Hand-over after the visit to the tooling rental firm

They hire out transfer-press tooling to stamping shops for short runs. They want a matched pair of pneumatic gripper frames, one for each press rail, that carry one cold-pressed panel from die to die. Their sets get knocked about, reset by strangers and returned dirty, so worn pieces must be replaceable one by one. Volume is 200 pairs a year, at a middle price.

**Press**
- Receivers face each other 1,068 mm apart, rails closed. Each has a 40 H7 bore, 90 deep, with a side locking bolt 46 mm in.
- A 24 mm air post stands in each bore, ending 50 mm below the face. It has two 7 H8 air bores, 12 mm apart on a horizontal line.
- Air is 5 to 6 bar, with valves on the rails. There is no electricity at the tooling.
- Beside and under the rails, all space outside a 60 mm square round each receiver is free.

**Panel**
- The sample is 468 mm from rail to rail, 350 wide, 40 high and 1.5 thick. Its centre lies 21 mm toward the right rail and 28 mm toward the operator; its flange lies 90 mm below the receiver axes.
- Touch it only within 30 mm of its ends, on the flat strips 122 to 153 mm either side of its centre line.
- Other jobs: 400 to 550 mm long, sheet 0.5 to 3 mm, grip points 150 to 280 mm apart across, flange 50 to 90 mm below the axes.

**Targets**
- Carry 5 kg at 3 g, with oily sheet.
- Keep hold of the panel if the air fails.
- Open or close in 0.3 s, with at least 25 mm between the gripping faces when open.
- Reach no more than 50 mm below the flange, grippers open.
- Weigh no more than 8.5 kg a pair, without panel.
- Run a million strokes between overhauls, in drawing oil at 10 to 50 °C.
- Let one fitter reset it with hand tools in half an hour.

# The design

**What the panel asks of the frames**

The permitted strips put the grip points near the panel's four corners, so each frame carries two grippers. Five kilograms at 3 g is 147 N, or 37 N a gripper. Drawing oil may bring friction down to 0.1. With two faces gripping, each gripper then needs 37 / (2 x 0.1) = 185 N. I aim for 380 N, because wear and sheet scatter will eat into it.

A welded frame would be light and stiff, but it fits one panel. The rental firm needs five settings: spread, height, reach, tilt and roll. I use round tubes in split clamps, where one screw frees both a slide and a turn. From each receiver come a shank, a middle clamp and a cross tube. Two upper clamps on that carry drop tubes, then lower clamps, arms and grippers.

The lower clamp's two bores are 28 mm apart. With all four pointing toward the operator, that offset gives the panel's sideways shift. The 21 mm shift toward the right rail is taken by the reach: 98 mm of free arm on the left and 56 on the right. I cut the arms to 194 and 172 mm. Drawn back, their tails pass under the rails, in the free space.

**Holding a tube by friction**

The worst twist on a cross tube comes with the left arms fully forward. The panel's share acts 345 mm from the tube: 2 x 37 N x 0.345 m = 25.5 Nm. Grippers and arms bring it to about 37 Nm; the sample panel asks about 31.

The middle clamp's neck is only 22 mm wide, so its flange screws can be reached on either side. Its M8 screw at 10 Nm pulls 10 / (0.2 x 0.008) = 6.2 kN. Applied straight to the tube at a friction of 0.2, that gives 2 x 0.2 x 6,200 x 0.0125 = 31 Nm, which is too little. But the screw sits 21 mm out from the bore's axis and the jaws hinge behind the bore, so they work as levers. I estimate 70 Nm or more, to be proved by a slip test. That is for a dry tube: at an oily 0.1 it halves to 35, short of the 37, so tube and seat must be degreased at every reset. The cross tube gets a 3 mm wall against this squeeze; the drop tubes have 2.5. The wider upper and lower clamps take 16 Nm.

Seats are bored 0.02 mm over the largest tube. More play would have to be closed by bending the clamp walls, and the middle clamp's already work at an estimated 200 MPa in 6061-T6. Its screw must therefore go in dry: oil turns the same torque into more pull.

The arms are 19 x 2.5 tube. Fully forward, the left one sees about 14.7 Nm at the clamp; over a section modulus of 475 mm³ that is 31 MPa. A 25 mm tube of the same wall would be 36% heavier for no need.

Bonded to its adapter, an arm could only be changed with it. So the adapter's spigot slips into the arm, and an M4 screw along it pulls on a barrel nut that crosses both. That draws the arm's end against the adapter. At 2 Nm the screw pulls 2 / (0.2 x 0.004) = 2.5 kN, which keeps the joint shut up to about 10 Nm of bending; panel and gripper ask about 7. The nut rests only on the arm's wall, and its thread cuts right through it. At 6 mm thick it would see about 1,600 MPa and bend. At 8 mm it sees about 430, which 42CrMo4, hardened and tempered to yield at 900, bears well.

The shank is 7075, turned and milled, and bolted to the middle clamp by four M6 screws and two dowels. A press with another receiver then changes only the shank. Two brass nipples on the floor of its socket enter the air post. They have 0.4 mm of play, so the shank alone locates the frame and only their O-rings touch. The socket leaves 2.5 mm of wall under the locking flats, so the receiver's bolt should be nipped up, not driven. The torque this wall bears is still to be worked out, and marked on the shank, before release.

**A grip that stays without air**

With a fixed lower jaw, the panel would drag on it as the rails withdraw. I let both jaws swing.

At 380 N on a tip 47.5 mm from its pivot, each jaw needs 18 Nm. Its tail is 18 mm behind the pivot, so it must be pushed with 1,000 N. A piston pushing both tails directly would need 2,000 N, a 71 mm bore at 5 bar, and would let go when the air fails. A toggle does it with a 25 mm bore: 491 mm² x 0.5 MPa = 245 N closing, and 220 N opening.

The links are 16 mm between centres. They stop 1.6 degrees past dead centre, when the piston's hub lands on the rod bush. From there the grip pushes the toggle against its stop, with or without air. The full stroke is 15.5 mm, and the last 2.8 squeeze and lock. The rest swings each jaw 23 degrees, leaving 33 mm between the tips at their narrowest.

A stiff toggle is fussy about thickness, so each tip rides on four disc springs preloaded to about 210 N. Shims behind the tip set the sheet, from 0.4 to 3.4 mm, and trim the grip by about 40 N for 0.1 mm. Each jaw has a pair of links, one on either side of the middle, so nothing twists the drive pin. The upper jaw's tail is a blade between its links; the lower jaw's is a fork round its own. Eye pressure is 1,000 / (2 x 2.5 x 4) = 50 MPa. That calls for hardened, phosphated eyes and MoS2 grease, renewed at each die change.

**Making the gripper at 800 a year**

Cylinder and fork are one 7075 body, 34 mm square and 96 long, turned, milled and hard anodised. A separate cylinder would put another screwed joint in the load path. The waist is 32 mm over the 25 mm bore, leaving 3.5 mm of wall; 6 bar stresses it to about 2 MPa.

The rear plug's O-ring has to cross the circlip groove, so there are two 20 degree lead-ins, one at the rear face and one behind the groove. The ring is about 27.6 mm across on its plug and each lead-in opens to 27.8, so it is not cut.

Jaws are milled from 42CrMo4; 800 of each kind a year don't repay forging dies. Clamps are milled 6061 and tubes are sawn. Pins, rod and bushes are turned and ground, links, shims and side plates laser cut. Jaws turn in bronze bushes on 6 mm pins pressed into the body, so the bush wears and the body doesn't. Seals, springs, screws, clips, elbows and tees are bought.

**Air, assembly and service**

Two drillings in each shank, one to close and one to open, lead to double-outlet tees under its flange. Eight 4 mm hoses follow the tubes to elbows on the grippers, where a 0.7 mm orifice slows the stroke to about 0.2 s. They are cut to length for each setting.

The rod bush and seal go into the body first, then the rod from the fork, stud first. The piston screws on from the rear, followed by plug and circlip. Jaws come with links and tips fitted and are pinned one at a time; the drive pin and far side plate close the gripper. The rod seal snaps in from the fork and is changed there. The shock pad would change only with its piston if it were bonded, so it snaps over a lip on the piston's hub and is changed from the rear, with the plug out. Slots across its face let air in, so that it doesn't cling to the plug. Frames are built outward from the shanks, and 18 M8 clamp screws, all for one key, hold every setting.

**Check against the brief**

- Contact on the sample panel: met, 8 to 27 mm in from its ends and 130 to 150 mm from its centre line.
- Panel range: met. Lengths run from 336 to 620 mm, grip points across from 124 to 296, flange depth from 36 to 100, and sheet from 0.4 to 3.4, with extra shims below 1.5.
- Fit to the press: met. Each shank enters 88 of the 90 mm, its flats lie 32 to 60 mm in for the locking bolt, and the nipples reach 5 mm into the air post. Nothing on the frames needs electricity.
- 5 kg at 3 g: met at the tips by calculation. Four grippers hold 4 x 2 x 0.1 x 380 = 304 N against 147. If wear takes the grip to 250 N, 200 N remain. Clamp slip is to be tested.
- Hold without air: met by the geometry; to be tested on each gripper. Freeing a panel with the air off takes a 3 mm drift between the jaws.
- Opening of 25 mm: met, 33. Time of 0.3 s: designed for 0.2, to be tested.
- Depth of 50 mm below the flange: met, about 44 with the jaws open, at the heads of the tip screws.
- Mass: estimated at 7.4 kg against 8.5, to be weighed.
- A million strokes, and the half-hour reset: to be tested.
- Drawing oil at 10 to 50 °C: the FKM seals suit both; a hose material that does too has yet to be chosen.
- Worn pieces replaced one by one: met. Arm and adapter part at one screw, and the shock pad snaps off its piston. Both joints are to be tested for holding.
- Price: not costed. Whether it is a middle one stays open until the pieces are priced at 200 pairs a year.

The weakest point is closing force. On 1.5 mm sheet with greased eyes I estimate 180 N of the 245. On sheet at the top of its tolerance, with eyes run dry, it may take slightly more than 5 bar gives. Regreasing is therefore part of every die change. The tips suit cold pressings only.

design.py (build123d, millimetres) builds the pieces and their assembly, and ends with product, the parts list, where each made piece names the folder of its shop programs. Its other words: bodies: what moves as one, the first standing still; joins: how the copies of a body hold; joints: a tree, each at 0 in the pose drawn; stops: copies that meet at the end of a range; loops: pins that close a linkage; springs: their two ends; cables: drawn only; order: each copy with the way it comes from, and how far; show: about six seconds of the product at work; stands: false if it is held, hung or bolted down; mounted: what a wall, door or bench holds; part_of: the larger machine; carries: the load of its use; yearly: how many are made in a year; spec: the ratings, loads, sizes and flows of such a product; drives: what moves each axis; tools: tool points with their payload. Part 1 of 2:

FILE: design.py
"""Press-transfer tooling: two tube frames, each with two pneumatic toggle grippers, round a sample panel."""
import functools
import math

from build123d import *


# ---- Layout. X runs from shank to shank, Y along the cross tubes.
DROP_X, DROP_Y = 450, 140  # the four drop tubes
DROP = 90  # cross tube down to the arms
PANEL_START, PANEL_END = -213, 255
BITE_X = 113  # from a gripper's rear face to the panel's edge

# ---- Fits and threads
RUN, PIN_RUN = 0.04, 0.03  # off a turned shaft, and off a ground pin
ROD_BUSH_PRESS, BUSH_PRESS, PIN_PRESS = 0.04, 0.02, 0.02  # on a diameter
LEAD, SMALL_LEAD = 0.5, 0.3  # lead-in chamfers
PITCH = {4: 0.7, 5: 0.8, 6: 1.0, 8: 1.25}
CORE = {4: 3.3, 5: 4.2, 6: 5, 8: 6.8}
CLEAR = {4: 4.5, 6: 6.6, 8: 9}
COUNTERBORE = {4: 7.4, 6: 11, 8: 14}
RELIEF = {5: (3.8, 1.6), 6: (4.6, 2)}  # thread undercuts: diameter and width
DRILL_POINT, REAMING = 140, 0.2

# ---- Tubes, precision drawn to h9
TUBE_D, TUBE_WALL, CROSS_WALL = 25, 2.5, 3
CROSS_L, DROP_L = 336, 126
ARM_D, ARM_WALL = 19, 2.5
LONG_ARM_L, SHORT_ARM_L = 194, 172

# ---- Split clamps, at a friction of 0.2. Panel and frame ask 31 N m at 3 g.
# Upper and lower clamps: screws at 16 N m, about 110 N m on a 25 tube.
# The narrow middle clamp: its screw at 10 N m, 70 N m or more, with about 200 MPa in its wall and in the thicker cross tube.
CLAMP_W, CLAMP_R, SLIT = 40, 7, 3
SEAT_PLAY = 0.02  # over the largest tube: the seats are bored F7, so the walls bend little as the screw takes this up
TUBE_SEAT, ARM_SEAT = TUBE_D + SEAT_PLAY, ARM_D + SEAT_PLAY
CLAMP_SCREW, CLAMP_SCREW_AT, CLAMP_SINK = 8, 21, 9  # thread, distance from the bore, depth of the counterbore
UPPER_L, UPPER_H, UPPER_OFFSET = 100, 40, 34
LOWER_L, LOWER_H, LOWER_OFFSET = 90, 32, 28
NECK_W, NECK_L, NECK_R, NECK_ROOT_R = 22, 31, 3, 6.5  # middle clamp
FLANGE_AT, FLANGE_T = 38, 12  # from the cross tube to the joint with the shank
FLANGE_W, FLANGE_H, FLANGE_TOP, FLANGE_EAR = 84, 34, 24, 11
FLANGE_SCREW, FLANGE_SCREW_Y, FLANGE_SCREW_Z = 6, 22.5, 7  # a ball-end key reaches them past the cross tube
DOWEL_D, DOWEL_L, DOWEL_Y = 6, 14, 34
DOWEL_SLOT = 0.6  # one dowel locates the middle clamp; the other only clocks it, in a slot so much longer than wide

# ---- Shank
SHANK_D, SHANK_L, SHANK_NOSE = 40, 100, 4  # for a 40 H7 receiver on the press's rail
SOCKET_D, SOCKET_DEPTH = 25, 45
FLATS_AF, FLATS_FROM, FLATS_TO = 30, 44, 72  # the receiver's bolt drops in here
CROSS_HOLE_D, CROSS_HOLE_AT, CROSS_HOLE_TILT = 4, 88, 30
AIR_D, AIR_Y, AIR_PORT_AT = 5, 6, 6  # two drillings, to close and to open, with their outlets under the flange
NIPPLE_D, NIPPLE_L, NIPPLE_HEX_H, NIPPLE_THREAD, NIPPLE_STUD = 7, 10, 5, 6, 9  # one for each line, into a 7 H8 bore of the receiver
NIPPLE_PLAY = 0.4  # off the spigot: the shank alone locates the frame, and only the O-ring touches the receiver's bore
NIPPLE_RING, NIPPLE_GROOVE_D, NIPPLE_GROOVE_W, NIPPLE_GROOVE_AT = (4.5, 1.5), 4.7, 2, 3.5
PORT, PORT_DEPTH = 5, 5.5  # M5 air ports

# ---- Adapter between arm and gripper
ADAPTER_T, ADAPTER_SINK = 6, 3.2
PILOT_L = 1.9  # it reaches past the body's lead-in, and ends short of the circlip
SPIGOT_D, SPIGOT_L = 15, 30  # a slip fit
# A barrel nut across arm and spigot; its room in the spigot lets it draw the arm's end home.
# Its ends stay within the arm's round, which slides into the lower clamp. It sees about 430 MPa at its thread.
NUT_D, NUT_L, NUT_AT, NUT_ROOM = 8, 17.4, 10, 0.4
ARM_SCREW, ARM_SCREW_SINK = 4, 4.4  # at 2 N m it pulls 2.5 kN, about 175 MPa where the nut bears on the arm's wall
MOUNT_SCREW, MOUNT_PITCH, MOUNT_DEPTH = 4, 25, 11

# ---- Gripper body: x from its rear face toward the jaws
BODY_W, BODY_L, BODY_R, BODY_EDGE = 34, 96, 3, 1
WAIST_D, WAIST_FROM, WAIST_TO = 32, 16, 34
FORK_W, FORK_FROM, FORK_R = 16.3, 47, 4.5
POCKET_X, POCKET_H, POCKET_R = 45.2, 18, 6.5  # in the fork's root, for the links' eyes
PORTS_X = (11, 42)  # to close, to open
BRACKET_SCREW, BRACKET_X, BRACKET_Z, BRACKET_DEPTH = 5, 43, 6, 6
BORE_D, BORE_L = 25, 35  # H7
PLUG_D, PLUG_T = 27, 5
RING_LEAD_L, RING_LEAD_ANGLE, RING_LEAD_R = 1.1, 20, 0.5  # ISO 3601-2 lead-in for the plug's O-ring, rounded into the seat
MOUTH_D, MOUTH_L = 26, 13.5  # the piston's seal passes the rear port untouched
CLIP_GROOVE_D, CLIP_GROOVE_AT, CLIP_GROOVE_W, CLIP_T = 28.4, 2, 1.3, 1.2  # DIN 472 27 x 1.2
ROD_BUSH_D, ROD_BUSH_L = 15, 4.5
SEAL_D, SEAL_H, SEAL_ROOM = 14, 4, 4.3  # seal and wiper in one, 8 x 14 x 4
GLAND_LIP_D, WIPER_D, WIPER_H = 11.5, 10.4, 1.3  # the seal snaps in behind this lip, and is changed from the fork
PASSAGE_D, PASSAGE_Z = 2.5, 10  # from the bore's floor to the front port
SLOT_W, SLOT_SPARE = 4.1, 0.5  # the drive pin's track only centres the jaws: the pin meets neither end

# ---- Cylinder, greased for life
STROKE = 15.5
PISTON_D, PISTON_T = 24.85, 8.7
STOP_D, STOP_H, ROD_SEAT_DEPTH = 11, 0.5, 3  # the front hub lands on the rod bush; its bore centres the piston on the ground rod
HUB_D, HUB_H = 8, 1.2
SPANNER_D, SPANNER_AT, SPANNER_DEPTH = 2.5, 10, 2.3
PISTON_RING, PISTON_RING_AT, PISTON_GROOVE_D, PISTON_GROOVE_W = (20, 2.5), 5.7, 20.8, 3.3
PLUG_RING, PLUG_GROOVE_D, PLUG_GROOVE_W = (24, 1.5), 24.6, 2
PAD_D, PAD_T = 17, 2  # 90 Shore A: the opening stroke ends with 0.03 J, which press it in by 0.2
HUB_LIP_D, HUB_LIP_T, PAD_ROOM_D = 9.5, 0.5, 10  # the pad snaps over this lip of the piston's hub, and is changed alone
PAD_PRESS = 0.05  # on a diameter: the pad sits snugly on the hub
PAD_SLOT_W, PAD_SLOT_H = 2, 0.5  # they let air in between pad and plug
ROD_D, ROD_THREAD, ROD_NOSE, NOSE_BEVEL = 8, 5, 4, 1
TONGUE_W, TONGUE_BACK = 3.6, 4.3  # the rod's end, between the links; a spanner holds it here

# ---- Toggle, drawn as the tips touch the sheet; 2.8 more of stroke squeezes and locks it
# Each jaw has a pair of links, one on either side of the middle, so nothing twists the drive pin. A pair carries 1000 N, 50 MPa in its eyes.
# The eyes are phosphated and run in MoS2 grease, renewed through the open fork at each die change.
# At 5 bar the piston gives 245 N closing and 220 N opening. With 25 N for the seals, at a friction of 0.1 (greased) and of 0.15:
#   sheet 1.39: grip 335 N, closing 160 and 175 N, opening 120 and 145 N
#   sheet 1.50: grip 380 N, closing 180 and 200 N, opening 135 and 160 N
#   sheet 1.61: grip 420 N, closing 205 and 225 N, opening 145 and 175 N
# 0.06 of wear in all the eyes together leaves 250 N of grip. With the air off, a 3 mm drift between the jaws knocks it open.
PIVOT_X, PIVOT_Z, PIVOT_D = 83, 9, 6
TAIL_X, PIN_D = 65, 4
LINK_L, LINK_R, LINK_T, LINK_GAP = 16, 4, 2.8, 0.15
TAIL_LIFT = 0.16  # from touch to dead centre: 0.05 takes up the pins' play, 0.05 springs jaw and pins, 0.06 the tip's discs
OVER_CENTRE = 0.5  # 1.6 degrees past dead centre: the jaws stay locked without air
BUSH_D = 8
PIVOT_HEAD_D, PIVOT_HEAD_T, PIVOT_END, CENTRE_DEPTH = 8, 2, 1.5, 1.5
E_GROOVE_D, E_GROOVE_W, E_CLIP_D, E_CLIP_T = 4, 0.8, 9, 0.7  # DIN 6799 4

# ---- Jaws, tips and side plates. These tips are for cold pressings; hot blanks take tips of hot-work steel.
JAW_W, HEAD_W, HEAD_EDGE = 16, 20, 1
BOSS_R, TAIL_R, TAIL_STEP = 7, 4.3, 76.5
TAIL_END, CROWN, BROW = (58, 17), (104, 27), (140, 21)  # the back of the jaw
THROAT_X, THROAT_Z, THROAT_R = 90, 19, 8
HEAD_FROM, LIP_Z, BROW_R = 118, 7, 3
SHEET = 1.5
TIP_L, TIP_H, TIP_SCREW = 19, 8.5, 6  # tips, shims and sheet stack to 20.5
# Each tip rides on four disc springs in series, preloaded to 210 N. They take up the sheet's scatter and the toggle's wear
DISC_D, DISC_BORE, DISC_T, DISC_H, DISC_LAND, DISCS = 16, 8.2, 0.9, 1.25, 0.2, 4  # DIN 2093 A 16, greased
DISC_PRELOAD, DISC_ROOM_D, TIP_GIVE, TIP_PLAY = 0.2, 16.4, 0.6, 0.2
SLEEVE_D, SLEEVE_BORE, SLEEVE_L, SLEEVE_EDGE = 8, 6.2, 8.5, 0.2  # the tip's screw clamps it, at 4 N m; it guides discs and tip
SLEEVE_MOUTH_D = 6.8  # it clears the fillet under the head of an ISO 4762 M6, either way up
THICK_LEAF, THIN_LEAF, FINE_LEAF = 0.5, 0.2, 0.1  # more or fewer leaves set the sheet (0.4 to 3.4) and the grip (40 N for 0.1)
SHIM_HOLE, SHIM_SPARE = 6.3, 0.4
TOOTH_PITCH, TOOTH_H = 3, 1
PLATE_T, PLATE_R, PLATE_FROM, PLATE_LOBE_R, PLATE_CORNER = 2.5, 16, 57, 7, 3
PLATE_LOBE_TO = 47.5  # the lobe reaches 9.5 further back, over the end of the drive pin's track
PLATE_SCREW, PLATE_SCREW_X, PLATE_SCREW_Z, PLATE_PIN_HOLE = 4, 66, 10, 6.3

# ---- Air fittings and hoses
HOSE_D, HOSE_BEND = 4, 12
FITTING_HEX, FITTING_HEX_H, FITTING_THREAD, FITTING_BORE = 8, 4, 4, 2.5
ELBOW_H, ELBOW_REACH, ELBOW_STEM_D, ELBOW_HEAD_D, ELBOW_HEAD_L = 17.5, 19, 7.5, 10, 11
COLLAR_D, COLLAR_T, COLLAR_NECK_D, COLLAR_NECK_L = 9, 1.2, 6.5, 1  # the elbow's release collar
ORIFICE_D, ORIFICE_L = 0.7, 1.5  # in each elbow: it sets the stroke to 0.2 s
TEE_H, TEE_REACH, TEE_D = (9, 18), 17, 8  # two outlets, one over the other

# ---- Sample panel: half widths, and heights over its flanges
PANEL_H, PANEL_TOP, PANEL_FOOT, PANEL_FLANGE, PANEL_STEP, PANEL_LIP = 31, 108, 117, 155, 5, 12
PANEL_SHOULDER_R, PANEL_FOOT_R, PANEL_STEP_R = 9, 4, 2.5
RIBS, RIB_OUT, RIB_RAMP = ((-128, -100), (0, 30), (125, 158)), 2, 4
SWELL, SWELL_OUT = (30, 96, 121, 175), 8  # where the flange widens
FACET_FROM, FACET_TO, FACET_IN = 204, 214, 4
EMBOSS_H, EMBOSS_SLOPE, EMBOSS_R = 2.2, 30, 9
DIMPLE_X, DIMPLE_Y, DIMPLE_D = -67, 72, 40
BAND_TO, SHELF_FROM, SHELF_TO, BAND_IN, BAND_OUT = -100, 28, 174, 48, 90

# ---- Worked out
ARM_Z = CROWN[1]  # the lower jaws' backs are the lowest points
CROSS_Z = ARM_Z + DROP
CROSS_X = DROP_X + UPPER_OFFSET
DOWEL_DEPTH = DOWEL_L / 2 + 0.5
NOSE_X = BODY_L - BODY_W / 2
PLUG_X = CLIP_GROOVE_AT + CLIP_GROOVE_W
RING_LEADS_X = (0, PLUG_X)  # the plug's O-ring enters at the rear face, and again behind the circlip's groove
RING_LEAD_D = PLUG_D + 2 * RING_LEAD_L * math.tan(math.radians(RING_LEAD_ANGLE))
SEAL_X = BORE_L + ROD_BUSH_L + SEAL_ROOM
TAIL_Z = LINK_L - TAIL_LIFT
DRIVE_X, LOCKED_X = TAIL_X - math.sqrt(LINK_L ** 2 - TAIL_Z ** 2), TAIL_X + OVER_CENTRE  # the drive pin, as drawn and at its stop
SQUEEZE = LOCKED_X - DRIVE_X
SLOT_FROM, SLOT_TO = LOCKED_X - STROKE - SLOT_SPARE, LOCKED_X + SLOT_SPARE
PISTON_X = BORE_L - SQUEEZE - STOP_H - PISTON_T
SHOULDER_Z = PISTON_T + STOP_H - ROD_SEAT_DEPTH  # the rod's shoulder, from the piston's rear face
ROD_L, ROD_STUD = DRIVE_X - PISTON_X - SHOULDER_Z, SHOULDER_Z + HUB_H  # from the shoulder to the eye, and to the stud's end
INNER_LINK_Y = (TONGUE_W + LINK_T) / 2 + LINK_GAP  # the lower jaw's links; the upper jaw's lie outside them
OUTER_LINK_Y = INNER_LINK_Y + LINK_T + LINK_GAP
TAIL_W, TAIL_SLOT_W = 2 * (OUTER_LINK_Y - LINK_GAP) - LINK_T, 2 * (INNER_LINK_Y + LINK_GAP) + LINK_T  # the upper jaw's blade; the lower jaw's fork
DRIVE_PIN_D, LINK_PIN_D = PIN_D - PIN_RUN, PIN_D + PIN_PRESS  # the link pin is tight in its links and turns in the jaw
TAIL_HOLE_D = LINK_PIN_D + PIN_RUN
PIVOT_SEAT_D = PIVOT_D - PIN_RUN - PIN_PRESS  # the pivot pin is tight in the body, so only the bush wears
SHIM_T = THICK_LEAF + 2 * THIN_LEAF + FINE_LEAF
SEAT_Z = SHEET / 2 + TIP_H + SHIM_T
STACK_H = DISCS * DISC_H - DISC_PRELOAD
TIP_X = BROW[0] - TIP_L / 2
DRIVE_PIN_L, LINK_PIN_L = BODY_W - 0.4, 2 * OUTER_LINK_Y + LINK_T
PIVOT_GRIP = BODY_W + 2 * PLATE_T + 0.3
FLANGE_HOLES = [(y * FLANGE_SCREW_Y, z * FLANGE_SCREW_Z) for y in (-1, 1) for z in (-1, 1)]
MOUNT_HOLES = [(y * MOUNT_PITCH / 2, z * MOUNT_PITCH / 2) for y in (-1, 1) for z in (-1, 1)]
AIR_LINES = (-AIR_Y, AIR_Y)  # to close, to open
AIR_DEPTH = SHANK_L - SOCKET_DEPTH - AIR_PORT_AT + AIR_D / 2
NIPPLE_TAPPED = NIPPLE_STUD + 2 * PITCH[NIPPLE_THREAD]
TOOTH_ROWS = [k * TOOTH_PITCH for k in (-2.5, -1.5, -0.5, 0.5, 1.5, 2.5)]

UP, DOWN = (Align.CENTER, Align.CENTER, Align.MIN), (Align.CENTER, Align.CENTER, Align.MAX)
FORWARD, BACKWARD = (Align.MIN, Align.CENTER, Align.CENTER), (Align.MAX, Align.CENTER, Align.CENTER)
TO_X, TO_Y = Rot(0, 90, 0), Rot(-90, 0, 0)  # turn a piece's z to +x or +y
FROM_X, FROM_Y, FLIP = Rot(0, -90, 0), Rot(90, 0, 0), Rot(180, 0, 0)  # to -x, -y or -z


def point_height(d):
    return d / 2 / math.tan(math.radians(DRILL_POINT / 2))


def core_depth(d, depth):
    """How deep a blind thread is drilled."""
    return depth + 2.5 * PITCH[d]


# Holes: each is cut at the current locations, down their z.
def drilled(d, depth):
    Cylinder(d / 2, depth, align=DOWN, mode=Mode.SUBTRACT)
    with Locations((0, 0, -depth)):
        Cone(0, d / 2, point_height(d), align=DOWN, mode=Mode.SUBTRACT)


def tapped(d, depth):
    Cylinder(d / 2, depth, align=DOWN, mode=Mode.SUBTRACT)
    drilled(CORE[d], core_depth(d, depth))


def sunk(d, depth):
    Cylinder(d / 2, depth, align=DOWN, mode=Mode.SUBTRACT)


def lead_in(d, size=LEAD):
    Cone(d / 2 - size, d / 2 + size, 2 * size, align=DOWN, mode=Mode.SUBTRACT)


def dowel_hole():
    sunk(DOWEL_D, DOWEL_DEPTH)
    drilled(DOWEL_D - REAMING, DOWEL_DEPTH + 1)
    lead_in(DOWEL_D)


def pinch_hole(across):
    """For a screw that draws a slit shut: counterbored and clear on this side, tapped beyond the slit."""
    sunk(COUNTERBORE[CLAMP_SCREW], CLAMP_SINK)
    sunk(CLEAR[CLAMP_SCREW], across / 2)
    sunk(CLAMP_SCREW, across)


def stud(d, length):
    """A threaded stud with its undercut, down z from the current locations."""
    relief_d, relief_w = RELIEF[d]
    Cylinder(relief_d / 2, relief_w, align=DOWN)
    with Locations((0, 0, -relief_w)):
        Cylinder(d / 2, length - relief_w - LEAD, align=DOWN)
    with Locations((0, 0, -length)):
        Cone(d / 2 - LEAD, d / 2, LEAD, align=UP)


def rims(part, d):
    """The round edges of that diameter."""
    return [e for e in part.edges().filter_by(GeomType.CIRCLE) if abs(2 * e.radius - d) < 1e-3]


# ---------------------------------------------------------------- Frame
def tube(d, wall, length):
    with BuildPart() as part:
        with BuildSketch():
            Circle(d / 2)
            Circle(d / 2 - wall, mode=Mode.SUBTRACT)
        extrude(amount=length)
        chamfer(rims(part, d), LEAD)
    return part.part


def make_cross_tube():
    return tube(TUBE_D, CROSS_WALL, CROSS_L)


def make_drop_tube():
    return tube(TUBE_D, TUBE_WALL, DROP_L)


def arm(length):
    blank = tube(ARM_D, ARM_WALL, length)
    with BuildPart() as part:
        add(blank)
        with Locations(FLIP):  # the adapter's seat, H7
            sunk(SPIGOT_D, SPIGOT_L + 1)
            sunk(SPIGOT_D - REAMING, SPIGOT_L + 2)
            lead_in(SPIGOT_D)
        with Locations(Pos(0, ARM_D / 2, NUT_AT) * TO_Y):
            sunk(NUT_D, ARM_D)
            lead_in(NUT_D, SMALL_LEAD)
    return part.part


def make_long_arm():
    return arm(LONG_ARM_L)


def make_short_arm():
    return arm(SHORT_ARM_L)


def cross_clamp(length, height, offset, lying_d):
    """A bore along y slit to the -x end, and a bore along z slit to the +x end."""
    screw = offset / 2 + CLAMP_SCREW_AT
    with BuildPart() as part:
        Box(length, CLAMP_W, height)
        fillet(part.edges().filter_by(Axis.Z).group_by(Axis.X)[0], CLAMP_R)
        fillet(part.edges().filter_by(Axis.Y).group_by(Axis.X)[-1], CLAMP_R)
        with Locations(Pos(-offset / 2, CLAMP_W / 2, 0) * TO_Y, Pos(-offset / 2, -CLAMP_W / 2, 0) * FROM_Y):
            sunk(lying_d, CLAMP_W)
            lead_in(lying_d)
        with Locations(Pos(offset / 2, 0, height / 2), Pos(offset / 2, 0, -height / 2) * FLIP):
            sunk(TUBE_SEAT, height)
            lead_in(TUBE_SEAT)
        with Locations(Pos(-screw, 0, -height / 2) * FLIP):
            pinch_hole(height)
        with Locations(Pos(screw, CLAMP_W / 2, 0) * TO_Y):
            pinch_hole(CLAMP_W)
        with Locations((-offset / 2, 0, 0)):
            Box(length, CLAMP_W, SLIT, align=BACKWARD, mode=Mode.SUBTRACT)
        with Locations((offset / 2, 0, 0)):
            Box(length, SLIT, height, align=FORWARD, mode=Mode.SUBTRACT)
    return part.part


def make_upper_clamp():
    return cross_clamp(UPPER_L, UPPER_H, UPPER_OFFSET, TUBE_SEAT)


def make_lower_clamp():
    return cross_clamp(LOWER_L, LOWER_H, LOWER_OFFSET, ARM_SEAT)


def flange_outline():
    """The lozenge that shank and middle clamp share."""
    with BuildSketch(mode=Mode.PRIVATE) as outline:
        half = [(FLANGE_W / 2, -FLANGE_EAR / 2), (FLANGE_W / 2, FLANGE_EAR / 2), (FLANGE_TOP / 2, FLANGE_H / 2), (-FLANGE_TOP / 2, FLANGE_H / 2)]
        Polygon(*half, *[(-y, -z) for y, z in half], align=None)
    return outline.sketch


def make_middle_clamp():
    """Its origin lies on the cross tube's axis; the shank is at -x."""
    outline = flange_outline()
    with BuildPart() as part:
        with BuildSketch() as plan:
            with Locations((-FLANGE_AT, 0)):
                Rectangle(FLANGE_T, FLANGE_W, align=(Align.MIN, Align.CENTER))
                Rectangle(FLANGE_AT + NECK_L, NECK_W, align=(Align.MIN, Align.CENTER))
            fillet([v for v in plan.vertices().group_by(Axis.X)[1] if abs(v.Y) < NECK_W], NECK_ROOT_R)
            fillet(plan.vertices().group_by(Axis.X)[-1], NECK_R)
        extrude(amount=FLANGE_H / 2, both=True)
        extrude(Plane.YZ * outline, amount=FLANGE_AT, both=True, mode=Mode.INTERSECT)
        with Locations(Pos(0, NECK_W / 2, 0) * TO_Y, Pos(0, -NECK_W / 2, 0) * FROM_Y):
            sunk(TUBE_SEAT, NECK_W)
            lead_in(TUBE_SEAT)
        with Locations((CLAMP_SCREW_AT, 0, FLANGE_H / 2)):
            pinch_hole(FLANGE_H)
        Box(NECK_L, NECK_W, SLIT, align=FORWARD, mode=Mode.SUBTRACT)
        with Locations(*[Pos(-FLANGE_AT, y, z) * FROM_X for y, z in FLANGE_HOLES]):
            sunk(CLEAR[FLANGE_SCREW], FLANGE_T)
        with Locations(*[Pos(-FLANGE_AT, y, 0) * FROM_X for y in (-DOWEL_Y, DOWEL_Y)]):
            dowel_hole()
        for width, depth, taper in ((DOWEL_D, DOWEL_DEPTH, 0), (DOWEL_D + 2 * LEAD, LEAD, 45)):  # the second dowel's slot, and its lead-in
            with BuildSketch(Plane.YZ.offset(-FLANGE_AT)):
                with Locations((DOWEL_Y, 0)):
                    SlotCenterToCenter(DOWEL_SLOT, width)
            extrude(amount=depth, taper=taper, mode=Mode.SUBTRACT)
    return part.part


def make_shank():
    """Its flange's face lies on x = 0; it plugs into the rail's receiver toward -x, as far as the flange."""
    outline = flange_outline()
    with BuildPart() as part:
        with Locations(Pos(-FLANGE_T, 0, 0) * FROM_X):
            Cylinder((SHANK_D - RUN) / 2, SHANK_L - FLANGE_T, align=UP)
        chamfer(part.edges().filter_by(GeomType.CIRCLE).sort_by(Axis.X)[0], SHANK_NOSE)
        extrude(Plane.YZ * outline, amount=-FLANGE_T)
        with Locations(Pos(-SHANK_L, 0, 0) * FROM_X):
            sunk(SOCKET_D, SOCKET_DEPTH)
            lead_in(SOCKET_D)
        with Locations(*[(-FLATS_TO, y * (FLATS_AF + SHANK_D) / 2, 0) for y in (-1, 1)]):
            Box(FLATS_TO - FLATS_FROM, SHANK_D, SHANK_D, align=FORWARD, mode=Mode.SUBTRACT)
        with Locations(Pos(-CROSS_HOLE_AT, 0, 0) * Rot(90 - CROSS_HOLE_TILT, 0, 0)):
            Hole(CROSS_HOLE_D / 2)
        with Locations(*[Pos(0, y, z) * TO_X for y, z in FLANGE_HOLES]):
            sunk(FLANGE_SCREW, FLANGE_T)
        with Locations(*[Pos(0, y, 0) * TO_X for y in (-DOWEL_Y, DOWEL_Y)]):
            dowel_hole()
        for y in AIR_LINES:
            with Locations(Pos(SOCKET_DEPTH - SHANK_L, y, 0) * FROM_X):
                sunk(NIPPLE_THREAD, NIPPLE_TAPPED)
                drilled(AIR_D, AIR_DEPTH)
            with Locations(Pos(-AIR_PORT_AT, y, -FLANGE_H / 2) * FLIP):
                sunk(PORT, PORT_DEPTH)
                drilled(CORE[PORT], FLANGE_H / 2 - 1)
    return part.part


def make_air_nipple():
    """It seats on z = 0. Its O-ring seals on the round, so the shank's end play doesn't open it."""
    top = NIPPLE_HEX_H + NIPPLE_L
    with BuildPart() as part:
        Cylinder((NIPPLE_D - NIPPLE_PLAY) / 2, top, align=UP)
        chamfer(part.edges().sort_by(Axis.Z)[-1], 2 * LEAD)
        with BuildSketch():
            RegularPolygon(FITTING_HEX / 2, 6, major_radius=False)
        extrude(amount=NIPPLE_HEX_H)
        stud(NIPPLE_THREAD, NIPPLE_STUD)
        with BuildSketch(Plane.XZ):
            with Locations((NIPPLE_GROOVE_D / 2, top - NIPPLE_GROOVE_AT)):
                Rectangle(NIPPLE_D, NIPPLE_GROOVE_W, align=(Align.MIN, Align.CENTER))
        revolve(axis=Axis.Z, mode=Mode.SUBTRACT)
        Hole(FITTING_BORE / 2)
    return part.part


def make_adapter():
    """The gripper sits on x = 0, the arm on the spigot at -x."""
    with BuildPart() as part:
        with BuildSketch(Plane.YZ):
            RectangleRounded(BODY_W, BODY_W, BODY_R)
        extrude(amount=-ADAPTER_T)
        with Locations(TO_X):
            Cylinder((PLUG_D - RUN) / 2, PILOT_L, align=UP)
        with Locations(Pos(-ADAPTER_T, 0, 0) * FROM_X):
            Cylinder((SPIGOT_D - RUN) / 2, SPIGOT_L, align=UP)
        chamfer(part.edges().filter_by(GeomType.CIRCLE).sort_by(Axis.X)[0], LEAD)
        chamfer(part.edges().filter_by(GeomType.CIRCLE).sort_by(Axis.X)[-1], SMALL_LEAD)
        with Locations(*[Pos(-ADAPTER_T, y, z) * FROM_X for y, z in MOUNT_HOLES]):
            sunk(COUNTERBORE[MOUNT_SCREW], ADAPTER_SINK)
            sunk(CLEAR[MOUNT_SCREW], ADAPTER_T)
        with Locations(Pos(-ADAPTER_T - NUT_AT, SPIGOT_D / 2, 0) * TO_Y):
            sunk(NUT_D + NUT_ROOM, SPIGOT_D)
        with Locations(Pos(PILOT_L, 0, 0) * TO_X):
            sunk(COUNTERBORE[ARM_SCREW], ARM_SCREW_SINK)
            drilled(CLEAR[ARM_SCREW], PILOT_L + ADAPTER_T + NUT_AT + NUT_D)
    return part.part


def make_barrel_nut():
    """The arm screw's thread runs across it, along x."""
    with BuildPart() as part:
        Cylinder(NUT_D / 2, NUT_L)
        chamfer(part.edges().filter_by(GeomType.CIRCLE), SMALL_LEAD)
        with Locations(TO_X):
            Hole(ARM_SCREW / 2)
    return part.part


# ---------------------------------------------------------------- Gripper
def make_gripper_body():
    half = BODY_W / 2
    with BuildPart() as part:
        with BuildSketch(Plane.XZ):  # the head, round-nosed
            with Locations((WAIST_TO, 0)):
                Rectangle(NOSE_X - WAIST_TO, BODY_W, align=(Align.MIN, Align.CENTER))
            with Locations((NOSE_X, 0)):
                Circle(half)
        extrude(amount=half, both=True)
        chamfer([e for e in part.edges() if abs(e.center().Y) > half - 0.01 and e.center().X > WAIST_TO + 1], BODY_EDGE)
        with BuildSketch(Plane.YZ):
            RectangleRounded(BODY_W, BODY_W, BODY_R)
        extrude(amount=WAIST_FROM)
        with Locations(TO_X):
            Cylinder(WAIST_D / 2, WAIST_TO, align=UP)
        with BuildSketch():  # the fork
            with Locations((FORK_FROM, 0)):
                RectangleRounded(BODY_L, FORK_W, FORK_R, align=(Align.MIN, Align.CENTER))
        extrude(amount=half, both=True, mode=Mode.SUBTRACT)
        for side in (Plane.XY, Plane(FLIP)):  # lead-ins for the jaws
            with BuildSketch(side.offset(half)):
                with Locations((FORK_FROM - LEAD, 0)):
                    RectangleRounded(BODY_L, FORK_W + 2 * LEAD, FORK_R + LEAD, align=(Align.MIN, Align.CENTER))
            extrude(amount=-LEAD, taper=45, mode=Mode.SUBTRACT)
        with BuildSketch(Plane.YZ.offset(POCKET_X)):
            RectangleRounded(FORK_W, POCKET_H, POCKET_R)
        extrude(amount=FORK_FROM + FORK_R - POCKET_X, mode=Mode.SUBTRACT)
        with Locations(FROM_X):  # plug seat, bore, gland
            sunk(PLUG_D, PLUG_X + PLUG_T)
            sunk(MOUTH_D, MOUTH_L)
            sunk(BORE_D, BORE_L)
            sunk(ROD_BUSH_D, BORE_L + ROD_BUSH_L)
            sunk(SEAL_D, SEAL_X)
            sunk(GLAND_LIP_D, POCKET_X)
        with Locations(Pos(POCKET_X, 0, 0) * TO_X):
            lead_in(GLAND_LIP_D, SMALL_LEAD)
        with Locations(Pos(CLIP_GROOVE_AT, 0, 0) * FROM_X):
            sunk(CLIP_GROOVE_D, CLIP_GROOVE_W)
        with BuildSketch() as leads:  # for the plug's O-ring
            for x in RING_LEADS_X:
                foot, end = x + RING_LEAD_L, x + RING_LEAD_L + RING_LEAD_R
                Polygon((x, 0), (end, 0), (end, PLUG_D / 2), (foot, PLUG_D / 2), (x, RING_LEAD_D / 2), align=None)
                fillet(leads.vertices().sort_by_distance((foot, PLUG_D / 2, 0))[0], RING_LEAD_R)
        revolve(axis=Axis.X, mode=Mode.SUBTRACT)
        with Locations(Pos(MOUTH_L, 0, 0) * FROM_X):
            Cone(BORE_D / 2, MOUTH_D / 2, 2 * LEAD, align=DOWN, mode=Mode.SUBTRACT)
        with Locations(Pos(BORE_L, 0, 0) * FROM_X):
            lead_in(ROD_BUSH_D, LEAD / 2)
        with Locations(*[Pos(0, y, z) * FROM_X for y, z in MOUNT_HOLES]):
            tapped(MOUNT_SCREW, MOUNT_DEPTH)
        with Locations((PORTS_X[0], 0, half)):
            sunk(PORT, half)
        with Locations((PORTS_X[1], 0, half)):
            tapped(PORT, PORT_DEPTH)
        with Locations(Pos(BORE_L, 0, PASSAGE_Z) * FROM_X):
            drilled(PASSAGE_D, PORTS_X[1] - BORE_L)
        for face in (Pos(0, half, 0) * TO_Y, Pos(0, -half, 0) * FROM_Y):
            with Locations(face):
                with Locations((BRACKET_X, BRACKET_Z), (BRACKET_X, -BRACKET_Z)):
                    tapped(BRACKET_SCREW, BRACKET_DEPTH)
                with Locations((PLATE_SCREW_X, PLATE_SCREW_Z), (PLATE_SCREW_X, -PLATE_SCREW_Z)):
                    sunk(PLATE_SCREW, half)
                with Locations((PIVOT_X, PIVOT_Z), (PIVOT_X, -PIVOT_Z)):
                    sunk(PIVOT_SEAT_D, half)
                    lead_in(PIVOT_SEAT_D)
        with BuildSketch(Plane.XZ):
            with Locations(((SLOT_FROM + SLOT_TO) / 2, 0)):
                SlotCenterToCenter(SLOT_TO - SLOT_FROM, SLOT_W)
        extrude(amount=half, both=True, mode=Mode.SUBTRACT)
    return part.part


def make_bore_plug():
    with BuildPart() as part:
        Cylinder((PLUG_D - RUN) / 2, PLUG_T, align=UP)
        chamfer(part.edges().filter_by(GeomType.CIRCLE), LEAD / 2)
        with BuildSketch(Plane.XZ):
            with Locations((PLUG_GROOVE_D / 2, PLUG_T / 2)):
                Rectangle(PLUG_D, PLUG_GROOVE_W, align=(Align.MIN, Align.CENTER))
        revolve(axis=Axis.Z, mode=Mode.SUBTRACT)
    return part.part


def make_piston():
    with BuildPart() as part:
        Cylinder(PISTON_D / 2, PISTON_T, align=UP)
        chamfer(part.edges().filter_by(GeomType.CIRCLE), LEAD)
        Cylinder(HUB_D / 2, HUB_H, align=DOWN)
        with Locations((0, 0, HUB_LIP_T - HUB_H)):
            Cylinder(HUB_LIP_D / 2, HUB_LIP_T, align=DOWN)
        Cylinder(STOP_D / 2, PISTON_T + STOP_H, align=UP)
        with Locations((0, 0, PISTON_T + STOP_H)):
            sunk(ROD_D, ROD_SEAT_DEPTH)
            lead_in(ROD_D, SMALL_LEAD)
        with BuildSketch(Plane.XZ):
            with Locations((PISTON_GROOVE_D / 2, PISTON_RING_AT)):
                Rectangle(PISTON_D, PISTON_GROOVE_W, align=(Align.MIN, Align.CENTER))
        revolve(axis=Axis.Z, mode=Mode.SUBTRACT)
        Hole(ROD_THREAD / 2)
        with Locations(Pos(0, SPANNER_AT, 0) * FLIP, Pos(0, -SPANNER_AT, 0) * FLIP):
            drilled(SPANNER_D, SPANNER_DEPTH)
    return part.part


def make_shock_pad():
    with BuildPart() as part:
        Cylinder(PAD_D / 2, PAD_T, align=UP)
        Hole((HUB_D - PAD_PRESS) / 2)
        with Locations((0, 0, PAD_T)):
            sunk(PAD_ROOM_D, PAD_T - HUB_H + HUB_LIP_T)
            Box(2 * PAD_D, PAD_SLOT_W, 2 * PAD_SLOT_H, mode=Mode.SUBTRACT)
            Box(PAD_SLOT_W, 2 * PAD_D, 2 * PAD_SLOT_H, mode=Mode.SUBTRACT)
    return part.part


def make_rod():
    """Its shoulder lies on z = 0; its tongue takes the drive pin, along y."""
    with BuildPart() as part:
        Cylinder((ROD_D - RUN) / 2, ROD_L + ROD_NOSE, align=UP)
        chamfer(part.edges().sort_by(Axis.Z)[-1], NOSE_BEVEL)
        chamfer(part.edges().sort_by(Axis.Z)[0], 2 * LEAD, LEAD, reference=part.faces().filter_by(GeomType.CYLINDER)[0])  # past the seal's lips
        stud(ROD_THREAD, ROD_STUD)
        with Locations(*[(0, y * (TONGUE_W + ROD_D) / 2, ROD_L - TONGUE_BACK) for y in (-1, 1)]):
            Box(ROD_D, ROD_D, TONGUE_BACK + ROD_NOSE, align=UP, mode=Mode.SUBTRACT)
        with Locations(Pos(0, TONGUE_W / 2, ROD_L) * TO_Y, Pos(0, -TONGUE_W / 2, ROD_L) * FROM_Y):
            sunk(PIN_D, TONGUE_W)
            lead_in(PIN_D, SMALL_LEAD)
    return part.part


def make_rod_bush():
    with BuildPart() as part:
        Cylinder((ROD_BUSH_D + ROD_BUSH_PRESS) / 2, ROD_BUSH_L, align=UP)
        Hole((ROD_D + BUSH_PRESS) / 2)  # closes to size as it is pressed in
        chamfer(part.edges().filter_by(GeomType.CIRCLE), LEAD / 2)
    return part.part


def link_outline():
    with BuildSketch(mode=Mode.PRIVATE) as outline:
        with Locations((LINK_L / 2, 0)):
            SlotCenterToCenter(LINK_L, 2 * LINK_R)
    return outline.sketch


def make_link():
    """Both eyes are alike; the pins come from +z."""
    outline = link_outline()
    with BuildPart() as part:
        extrude(outline, amount=LINK_T / 2, both=True)
        fillet(part.edges().filter_by(Plane.XY), SMALL_LEAD)  # tumbled round, so that the pairs slip over the tongue and each other
        with Locations((0, 0, LINK_T / 2), (LINK_L, 0, LINK_T / 2)):
            sunk(PIN_D, LINK_T)
            lead_in(PIN_D, SMALL_LEAD)
    return part.part


def plain_pin(d, length):
    with BuildPart() as part:
        Cylinder(d / 2, length)
        chamfer(part.edges().filter_by(GeomType.CIRCLE), SMALL_LEAD)
    return part.part


def make_drive_pin():
    return plain_pin(DRIVE_PIN_D, DRIVE_PIN_L)


def make_link_pin():
    return plain_pin(LINK_PIN_D, LINK_PIN_L)


def make_pivot_pin():
    with BuildPart() as part:
        Cylinder(PIVOT_HEAD_D / 2, PIVOT_HEAD_T, align=DOWN)
        Cylinder((PIVOT_D - PIN_RUN) / 2, PIVOT_GRIP + E_GROOVE_W + PIVOT_END, align=UP)
        ends = part.edges().filter_by(GeomType.CIRCLE).sort_by(Axis.Z)
        chamfer([ends[0], ends[-1]], LEAD)
        with BuildSketch(Plane.XZ):
            with Locations((E_GROOVE_D / 2, PIVOT_GRIP)):
                Rectangle(PIVOT_D, E_GROOVE_W, align=Align.MIN)
        revolve(axis=Axis.Z, mode=Mode.SUBTRACT)
        with Locations(part.faces().sort_by(Axis.Z)[-1].center()):  # 60 degree centre hole
            Cone(0, CENTRE_DEPTH * math.tan(math.radians(30)), CENTRE_DEPTH, align=DOWN, mode=Mode.SUBTRACT)
    return part.part


def make_pivot_bush():
    with BuildPart() as part:
        Cylinder((BUSH_D + BUSH_PRESS) / 2, JAW_W)
        Hole((PIVOT_D + BUSH_PRESS) / 2)  # closes to size as it is pressed in
        chamfer(part.edges().filter_by(GeomType.CIRCLE), LEAD / 2)
    return part.part


def jaw_outline():
    """The upper jaw from the side, in the body's x and z."""
    pivot, tail = Vector(PIVOT_X, PIVOT_Z), Vector(TAIL_X, TAIL_Z)
    along = tail - pivot
    belly = Vector(1, 0).rotate(Axis.Z, math.degrees(math.atan2(along.Y, along.X) + math.acos((BOSS_R - TAIL_R) / along.length)))
    reach = Vector(TAIL_END) - tail
    heel = Vector(1, 0).rotate(Axis.Z, math.degrees(math.atan2(reach.Y, reach.X) + math.acos(TAIL_R / reach.length)))
    with BuildSketch(mode=Mode.PRIVATE) as outline:
        with BuildLine():
            TangentArc(CROWN, TAIL_END, tangent=(-1, 0))
            Line(TAIL_END, tail + heel * TAIL_R)
            RadiusArc(tail + heel * TAIL_R, tail + belly * TAIL_R, -TAIL_R)
            Line(tail + belly * TAIL_R, pivot + belly * BOSS_R)
            RadiusArc(pivot + belly * BOSS_R, (THROAT_X, PIVOT_Z), -BOSS_R)
            FilletPolyline((THROAT_X, PIVOT_Z), (THROAT_X, THROAT_Z), (HEAD_FROM, THROAT_Z), (HEAD_FROM, LIP_Z), radius=THROAT_R)
            Polyline((HEAD_FROM, LIP_Z), (BROW[0], LIP_Z), BROW)
            TangentArc(CROWN, BROW, tangent=(1, 0))
        make_face()
        fillet(outline.vertices().group_by(Axis.X)[-1].sort_by(Axis.Y)[-1], BROW_R)
        fillet(outline.vertices().sort_by(Axis.X)[0], 1)
    return outline.sketch


def jaw(forked):
    """A jaw where the upper one sits in the body. Its tail is a blade between its links, or a fork round them."""
    outline, tail_w = jaw_outline(), JAW_W if forked else TAIL_W
    with BuildPart() as part:
        extrude(Plane.XZ * outline, amount=HEAD_W / 2, both=True)
        for width, step in ((JAW_W, HEAD_FROM), (tail_w, TAIL_STEP)):
            with Locations(*[(step, y * (width + HEAD_W) / 2, 0) for y in (-1, 1)]):
                Box(step, HEAD_W, 4 * CROWN[1], align=BACKWARD, mode=Mode.SUBTRACT)
        if forked:
            with Locations((TAIL_STEP, 0, 0)):
                Box(TAIL_STEP, TAIL_SLOT_W, 4 * CROWN[1], align=BACKWARD, mode=Mode.SUBTRACT)
        with Locations((TIP_X, 0, SEAT_Z + TIP_GIVE)):  # the lip behind the seat keeps the tip from turning
            Box(TIP_L + 2 * TIP_PLAY, HEAD_W, TIP_H, align=DOWN, mode=Mode.SUBTRACT)
        cheeks = [e for e in part.edges() if abs(e.center().Y) > HEAD_W / 2 - 0.01]
        chamfer([e for e in cheeks if e.center().X > TIP_X - TIP_L / 2 and e.center().Z > SEAT_Z + TIP_H / 2], HEAD_EDGE)
        with Locations((TIP_X, 0, SEAT_Z + STACK_H)):
            sunk(DISC_ROOM_D, STACK_H)
            Hole((SLEEVE_D + TIP_PLAY) / 2)
        with Locations(Pos(TIP_X, 0, SEAT_Z + SLEEVE_L) * FLIP):
            sunk(COUNTERBORE[TIP_SCREW], CROWN[1])
        for x, z, d, width, lead in ((TAIL_X, TAIL_Z, TAIL_HOLE_D, tail_w, SMALL_LEAD), (PIVOT_X, PIVOT_Z, BUSH_D, JAW_W, LEAD)):
            with Locations(Pos(x, width / 2, z) * TO_Y, Pos(x, -width / 2, z) * FROM_Y):
                sunk(d, width)
                lead_in(d, lead)
    return part.part


def make_jaw():
    return jaw(forked=False)


def make_lower_jaw():
    return jaw(forked=True)


def make_tip():
    """Its seat lies on z = 0, its teeth point up."""
    with BuildPart() as part:
        Box(TIP_L, HEAD_W, TIP_H, align=UP)
        for plane in (Plane.XZ, Plane.YZ):
            with BuildSketch(plane):
                with Locations(*[(row, TIP_H) for row in TOOTH_ROWS]):
                    RegularPolygon(TOOTH_H, 4)
            extrude(amount=HEAD_W, both=True, mode=Mode.SUBTRACT)
        Hole(TIP_SCREW / 2)
    return part.part


def make_tip_sleeve():
    with BuildPart() as part:
        Cylinder(SLEEVE_D / 2, SLEEVE_L, align=UP)
        chamfer(part.edges().filter_by(GeomType.CIRCLE), SLEEVE_EDGE)
        Hole(SLEEVE_BORE / 2)
        chamfer(rims(part, SLEEVE_BORE), (SLEEVE_MOUTH_D - SLEEVE_BORE) / 2)
    return part.part


def leaf(thickness):
    with BuildPart() as part:
        with BuildSketch():
            RectangleRounded(TIP_L - SHIM_SPARE, HEAD_W - SHIM_SPARE, LEAD)
            Circle(SHIM_HOLE / 2, mode=Mode.SUBTRACT)
        extrude(amount=thickness)
    return part.part


def make_tip_shim():
    return leaf(THICK_LEAF)


def make_thin_shim():
    return leaf(THIN_LEAF)


def make_fine_shim():
    return leaf(FINE_LEAF)


def plate_outline():
    with BuildSketch(mode=Mode.PRIVATE) as outline:
        with Locations((PLATE_FROM, 0)):
            Rectangle(NOSE_X - PLATE_FROM, 2 * PLATE_R, align=(Align.MIN, Align.CENTER))
        with Locations((NOSE_X, 0)):
            Circle(PLATE_R)
        with Locations((PLATE_LOBE_TO + PLATE_LOBE_R, 0)):
            Circle(PLATE_LOBE_R)
        fillet([v for v in outline.vertices() if abs(v.X - PLATE_FROM) < 1e-3], PLATE_CORNER)
    return outline.sketch


def make_side_plate():
    outline = plate_outline()
    with BuildPart() as part:
        extrude(outline, amount=PLATE_T)
        with Locations((PLATE_SCREW_X, PLATE_SCREW_Z), (PLATE_SCREW_X, -PLATE_SCREW_Z)):
            Hole(CLEAR[PLATE_SCREW] / 2)
        with Locations((PIVOT_X, PIVOT_Z), (PIVOT_X, -PIVOT_Z)):
            Hole(PLATE_PIN_HOLE / 2)
    return part.part


# ---------------------------------------------------------------- The work
def panel_rows():
    """Stations along the panel: x, and the half widths of its top, its wall's foot and its flange."""
    def ramp(x, a, b):
        return min(max((x - a) / (b - a), 0), 1)

    ribs = [(a - RIB_RAMP, a, b, b + RIB_RAMP) for a, b in RIBS]
    rows = []
    for x in sorted({PANEL_START - 20, PANEL_END + 20, FACET_FROM, FACET_TO, *SWELL, *[x for rib in ribs for x in rib]}):
        rib = RIB_OUT * sum(ramp(x, *r[:2]) - ramp(x, *r[2:]) for r in ribs)
        swell = SWELL_OUT * (ramp(x, *SWELL[:2]) - ramp(x, *SWELL[2:]))
        rows.append((x, PANEL_TOP + rib - FACET_IN * ramp(x, FACET_FROM, FACET_TO), PANEL_FOOT + rib, PANEL_FLANGE + swell))
    return rows


@functools.cache
def panel_form(side):
    """All that lies under the panel's upper (1) or lower (-1) face, out past its rim."""
    skin, rim = side * SHEET / 2, PANEL_FLANGE + 40
    sections = []
    for x, top, foot, flange in panel_rows():
        wall, step = skin * math.tan(math.atan2(PANEL_H, foot - top) / 2), skin * math.tan(math.radians(45 / 2))
        half = [(top + wall, PANEL_H + skin, PANEL_SHOULDER_R + skin), (foot + wall, skin, PANEL_FOOT_R - skin),
                (flange + step, skin, PANEL_STEP_R + skin), (flange + PANEL_STEP + step, skin - PANEL_STEP, PANEL_STEP_R - skin)]
        corners = [(-y, z, r) for y, z, r in half[::-1]] + half
        with BuildSketch(Plane.YZ.offset(x), mode=Mode.PRIVATE) as section:
            Polygon((rim, -PANEL_H), (rim, skin - PANEL_STEP), *[c[:2] for c in corners[::-1]], (-rim, skin - PANEL_STEP), (-rim, -PANEL_H), align=None)
            for y, z, r in corners:
                fillet(section.vertices().sort_by_distance((y, z, 0))[0], r)
        sections.append(section.sketch)
    face, shift = Plane.XY.offset(PANEL_H + skin), skin * math.tan(math.radians(EMBOSS_SLOPE / 2))
    band, middle = BAND_OUT - BAND_IN, (BAND_IN + BAND_OUT) / 2
    with BuildPart() as part:
        loft(sections, ruled=True)
        for y in (-1, 1):
            with BuildSketch(face):  # raised bands
                with Locations((BAND_TO + shift, y * middle)):
                    RectangleRounded(BAND_TO - PANEL_START + 15, band + 2 * shift, EMBOSS_R + shift, align=(Align.MAX, Align.CENTER))
            extrude(amount=EMBOSS_H, taper=90 - EMBOSS_SLOPE)
            with BuildSketch(face):  # sunk shelves
                with Locations(((SHELF_FROM + SHELF_TO) / 2, y * middle)):
                    RectangleRounded(SHELF_TO - SHELF_FROM - 2 * shift, band - 2 * shift, EMBOSS_R - shift)
            extrude(amount=-EMBOSS_H, taper=90 - EMBOSS_SLOPE, mode=Mode.SUBTRACT)
            with Locations((DIMPLE_X, y * DIMPLE_Y, PANEL_H + skin)):
                r = DIMPLE_D / 2 - shift
                Cone(r - EMBOSS_H / math.tan(math.radians(EMBOSS_SLOPE)), r, EMBOSS_H, align=DOWN, mode=Mode.SUBTRACT)
    return part.part


def make_panel():
    """The customer's pressing; the middle of its flanges lies on z = 0."""
    upper, lower = panel_form(1), panel_form(-1)
    edge = [(PANEL_START, PANEL_FLANGE + PANEL_LIP), *[(x, PANEL_FLANGE + PANEL_LIP + out) for x, out in zip(SWELL, (0, SWELL_OUT, SWELL_OUT, 0))], (PANEL_END, PANEL_FLANGE + PANEL_LIP)]
    with BuildPart() as part:
        add(upper)
        add(lower, mode=Mode.SUBTRACT)
        with BuildSketch():
            Polygon(*[(x, -y) for x, y in edge], *edge[::-1], align=None)
        extrude(amount=2 * PANEL_H, both=True, mode=Mode.INTERSECT)
    return part.part


# ---------------------------------------------------------------- Bought parts
def cap_screw(d, length):
    """ISO 4762."""
    head, key = {4: (7, 3), 6: (10, 5), 8: (13, 6)}[d]
    with BuildPart() as part:
        Cylinder(head / 2, d, align=UP)
        Cylinder(d / 2, length, align=DOWN)
        ends = part.edges().filter_by(GeomType.CIRCLE).sort_by(Axis.Z)
        chamfer([ends[0], ends[-1]], d / 10)
        with BuildSketch(Plane.XY.offset(d)):
            RegularPolygon(key / 2, 6, major_radius=False)
        extrude(amount=-0.55 * d, mode=Mode.SUBTRACT)
    return part.part

def make_plate_screw():
    """ISO 7380 M4 x 8."""
    with BuildPart() as part:
        with BuildSketch(Plane.XZ):
            with BuildLine():
                Polyline((1.6, 2.2), (0, 2.2), (0, -8), (1.5, -8), (2, -7.5), (2, 0), (3.8, 0), (3.8, 0.4))
                RadiusArc((3.8, 0.4), (1.6, 2.2), -4.2)
            make_face()
        revolve(axis=Axis.Z)
        with BuildSketch(Plane.XY.offset(2.2)):
            RegularPolygon(1.25, 6, major_radius=False)
        extrude(amount=-1.4, mode=Mode.SUBTRACT)
    return part.part


def make_dowel():
    with BuildPart() as part:
        Cylinder(DOWEL_D / 2, DOWEL_L, align=UP)
        chamfer(part.edges().filter_by(GeomType.CIRCLE), 0.6)
    return part.part


def o_ring(bore, cord):
    with BuildPart() as part:
        Torus((bore + cord) / 2, cord / 2)
    return part.part


def make_tip_spring():
    """The stack of discs as fitted; the end discs bear on their outer edges."""
    inner, outer, high = DISC_BORE / 2, DISC_D / 2, STACK_H / DISCS
    cone = [(outer, 0), (outer, DISC_T), (inner + DISC_LAND, high), (inner, high), (inner, high - DISC_T), (outer - DISC_LAND, 0)]
    with BuildPart() as part:
        with BuildSketch(Plane.XZ):
            for k in range(0, DISCS, 2):
                Polygon(*[(r, k * high + z) for r, z in cone], align=None)
                Polygon(*[(r, (k + 2) * high - z) for r, z in cone[::-1]], align=None)
        revolve(axis=Axis.Z)
    return part.part


def make_rod_seal():
    """The heel lies on z = 0, the lips open to +z, and the wiper points to -z."""
    inner, outer = ROD_D / 2, SEAL_D / 2
    middle = (inner + outer) / 2
    with BuildPart() as part:
        with BuildSketch(Plane.XZ):
            Polygon((inner + 0.3, 0), (inner - 0.1, -WIPER_H), (inner + 0.5, -WIPER_H), (WIPER_D / 2, 0),
                    (outer - 0.1, 0), (outer, 1), (outer + 0.3, SEAL_H - 0.7), (outer - 0.3, SEAL_H), (middle + 0.6, SEAL_H), (middle, SEAL_H / 2),
                    (middle - 0.6, SEAL_H), (inner + 0.3, SEAL_H), (inner - 0.3, SEAL_H - 0.7), (inner, 1), align=None)
        revolve(axis=Axis.Z)
    return part.part


def make_circlip():
    outer, back, lug, gap, eye = CLIP_GROOVE_D / 2, 2.8, 4.7, 5.3, 2
    eyes = [(x * (gap / 2 + eye), lug / 2 + 1.4 - outer) for x in (-1, 1)]
    with BuildPart() as part:
        with BuildSketch():
            Circle(outer)
            with Locations((0, -0.2 * back)):
                Circle(outer - 0.8 * back, mode=Mode.SUBTRACT)
            with Locations(*eyes):
                Circle(eye)
                Circle(eye / 2, mode=Mode.SUBTRACT)
            Rectangle(gap - 0.2, 2 * outer, align=(Align.CENTER, Align.MAX), mode=Mode.SUBTRACT)
        extrude(amount=CLIP_T)
    return part.part


def make_e_clip():
    with BuildPart() as part:
        with BuildSketch():
            Circle(E_CLIP_D / 2)
            Circle(E_GROOVE_D / 2, mode=Mode.SUBTRACT)
            Rectangle(E_CLIP_D, 0.84 * E_GROOVE_D, align=(Align.MIN, Align.CENTER), mode=Mode.SUBTRACT)
        extrude(amount=E_CLIP_T)
    return part.part


def fitting_stud():
    """Hexagon and M5 thread of an air fitting; it seats on z = 0."""
    with BuildPart(mode=Mode.PRIVATE) as part:
        with BuildSketch():
            RegularPolygon(FITTING_HEX / 2, 6, major_radius=False)
        extrude(amount=FITTING_HEX_H)
        Cylinder(PORT / 2, FITTING_THREAD, align=DOWN)
    return part.part


def make_elbow():
    base, collar = fitting_stud(), COLLAR_T + COLLAR_NECK_L
    with BuildPart() as part:
        with Locations(Pos(ELBOW_REACH - collar, 0, ELBOW_H) * TO_X):
            Cylinder(ELBOW_HEAD_D / 2, ELBOW_HEAD_L - collar, align=DOWN)
        chamfer(part.edges().filter_by(GeomType.CIRCLE), 0.8)
        with Locations(Pos(ELBOW_REACH, 0, ELBOW_H) * TO_X):
            Cylinder(COLLAR_D / 2, COLLAR_T, align=DOWN)
            Cylinder(COLLAR_NECK_D / 2, collar, align=DOWN)
        with BuildLine():
            FilletPolyline((0, 0, FITTING_HEX_H), (0, 0, ELBOW_H), (ELBOW_REACH - ELBOW_HEAD_L, 0, ELBOW_H), radius=ELBOW_STEM_D / 2 + LEAD)
        with BuildSketch(Plane.XY.offset(FITTING_HEX_H)):
            Circle(ELBOW_STEM_D / 2)
        sweep()
        add(base)
        with Locations((0, 0, ELBOW_H)):
            sunk(FITTING_BORE, ELBOW_H + FITTING_THREAD - ORIFICE_L)
            sunk(ORIFICE_D, ELBOW_H + FITTING_THREAD)
        with Locations(Pos(ELBOW_REACH, 0, ELBOW_H) * TO_X):
            sunk(HOSE_D + 0.2, ELBOW_HEAD_L)
            sunk(FITTING_BORE + 0.2, ELBOW_REACH)
    return part.part


def make_tee():
    """Two outlets along x swivel on one hollow bolt, which has a hexagon socket in its top."""
    base, top = fitting_stud(), TEE_H[-1] + TEE_D / 2 + LEAD
    outlets = [Pos(TEE_REACH, 0, z) * TO_X for z in TEE_H]
    with BuildPart() as part:
        with Locations(*outlets):
            Cylinder(TEE_D / 2, TEE_REACH, align=DOWN)
        chamfer(part.edges().filter_by(GeomType.CIRCLE).group_by(Axis.X)[-1], 0.8)
        with Locations((0, 0, top)):
            Cylinder(TEE_D / 2 + LEAD, top - FITTING_HEX_H, align=DOWN)
        add(base)
        with BuildSketch(Plane.XY.offset(top)):
            RegularPolygon(2, 6, major_radius=False)
        extrude(amount=-2, mode=Mode.SUBTRACT)
        with Locations((0, 0, TEE_H[-1])):
            sunk(FITTING_BORE, TEE_H[-1] + FITTING_THREAD)
        with Locations(*outlets):
            sunk(HOSE_D + 0.2, ELBOW_HEAD_L)
            sunk(FITTING_BORE + 0.2, TEE_REACH)
    return part.part


# ---------------------------------------------------------------- Where the pieces stand
SIDES = (-1, 1)  # left frame, right frame
CORNERS = [(x, y) for x in SIDES for y in (-1, 1)]  # left near, left far, right near, right far
TURNED = {-1: Location(), 1: Rot(0, 0, 180)}
ROLLED = {-1: Location(), 1: Rot(0, 180, 0)}  # the right frame's clamps, but for its far lower one, are fitted the other way up
SHANKS = [Pos(x * (CROSS_X + FLANGE_AT), 0, CROSS_Z) * TURNED[x] for x in SIDES]
MIDDLES = [Pos(x * CROSS_X, 0, CROSS_Z) * ROLLED[x] for x in SIDES]
UPPERS = [Pos(x * (DROP_X + UPPER_OFFSET / 2), y * DROP_Y, CROSS_Z) * ROLLED[x] for x, y in CORNERS]
LOWERS = [Pos(x * DROP_X, y * DROP_Y - LOWER_OFFSET / 2, ARM_Z) * ROLLED[1 if (x, y) == (1, -1) else -1] * Rot(0, 0, 90) for x, y in CORNERS]
GRIPPERS = [Pos((PANEL_START if x < 0 else PANEL_END) + x * BITE_X, y * DROP_Y - LOWER_OFFSET, ARM_Z) * TURNED[x] for x, y in CORNERS]
HALVES = [g * half for g in GRIPPERS for half in (Location(), FLIP)]  # upper jaw, lower jaw
PIVOTS = [Pos((h * Pos(PIVOT_X, 0, PIVOT_Z)).position) * TO_Y for h in HALVES]  # all pin heads face -y
LINK_YS = [INNER_LINK_Y if j % 2 else OUTER_LINK_Y for j in range(len(HALVES))]
EYES = [((h * Pos(DRIVE_X, y, 0)).position, (h * Pos(TAIL_X, y, TAIL_Z)).position) for h, out in zip(HALVES, LINK_YS) for y in (-out, out)]
LINKS = [Location(Plane(drive, tail - drive, (0, 1, 0))) for drive, tail in EYES]  # all lead-ins face +y
SEATS = [h * Pos(TIP_X, 0, SEAT_Z) for h in HALVES]
TEES = [s * Pos(-AIR_PORT_AT, y, -FLANGE_H / 2) * FLIP for s in SHANKS for y in AIR_LINES]
NIPPLES = [s * Pos(SOCKET_DEPTH - SHANK_L, y, 0) * FROM_X for s in SHANKS for y in AIR_LINES]
ELBOWS = [g * Pos(x, 0, BODY_W / 2) * Rot(0, 0, -90) for g in GRIPPERS for x in PORTS_X]
PLATES = [h * Pos(0, BODY_W / 2, 0) * TO_Y for h in HALVES]
UPPER_SCREW_X, LOWER_SCREW_X = UPPER_OFFSET / 2 + CLAMP_SCREW_AT, LOWER_OFFSET / 2 + CLAMP_SCREW_AT
CLAMP_SCREWS = [
    *[c * Pos(-UPPER_SCREW_X, 0, CLAMP_SINK - UPPER_H / 2) * FLIP for c in UPPERS],
    *[c * Pos(UPPER_SCREW_X, CLAMP_W / 2 - CLAMP_SINK, 0) * TO_Y for c in UPPERS],
    *[c * Pos(LOWER_SCREW_X, CLAMP_W / 2 - CLAMP_SINK, 0) * TO_Y for c in LOWERS]]
SHORT_SCREWS = [
    *[c * Pos(-LOWER_SCREW_X, 0, CLAMP_SINK - LOWER_H / 2) * FLIP for c in LOWERS],
    *[c * Pos(CLAMP_SCREW_AT, 0, FLANGE_H / 2 - CLAMP_SINK) for c in MIDDLES]]

if __name__ == "__main__":
    shank, middle_clamp, upper_clamp, lower_clamp = make_shank(), make_middle_clamp(), make_upper_clamp(), make_lower_clamp()
    cross_tube, drop_tube, long_arm, short_arm, adapter = make_cross_tube(), make_drop_tube(), make_long_arm(), make_short_arm(), make_adapter()
    gripper_body, bore_plug, piston, shock_pad, rod, rod_bush = make_gripper_body(), make_bore_plug(), make_piston(), make_shock_pad(), make_rod(), make_rod_bush()
    link, upper_jaw, lower_jaw, tip, side_plate = make_link(), make_jaw(), make_lower_jaw(), make_tip(), make_side_plate()
    tip_shim, thin_shim, fine_shim, tip_sleeve, tip_spring = make_tip_shim(), make_thin_shim(), make_fine_shim(), make_tip_sleeve(), make_tip_spring()
    air_nipple, nipple_ring = make_air_nipple(), o_ring(*NIPPLE_RING)
    drive_pin, link_pin, pivot_pin, pivot_bush = make_drive_pin(), make_link_pin(), make_pivot_pin(), make_pivot_bush()
    clamp_screw, short_screw, flange_screw, tip_screw, mount_screw = cap_screw(8, 30), cap_screw(8, 22), cap_screw(6, 22), cap_screw(6, 16), cap_screw(4, 12)
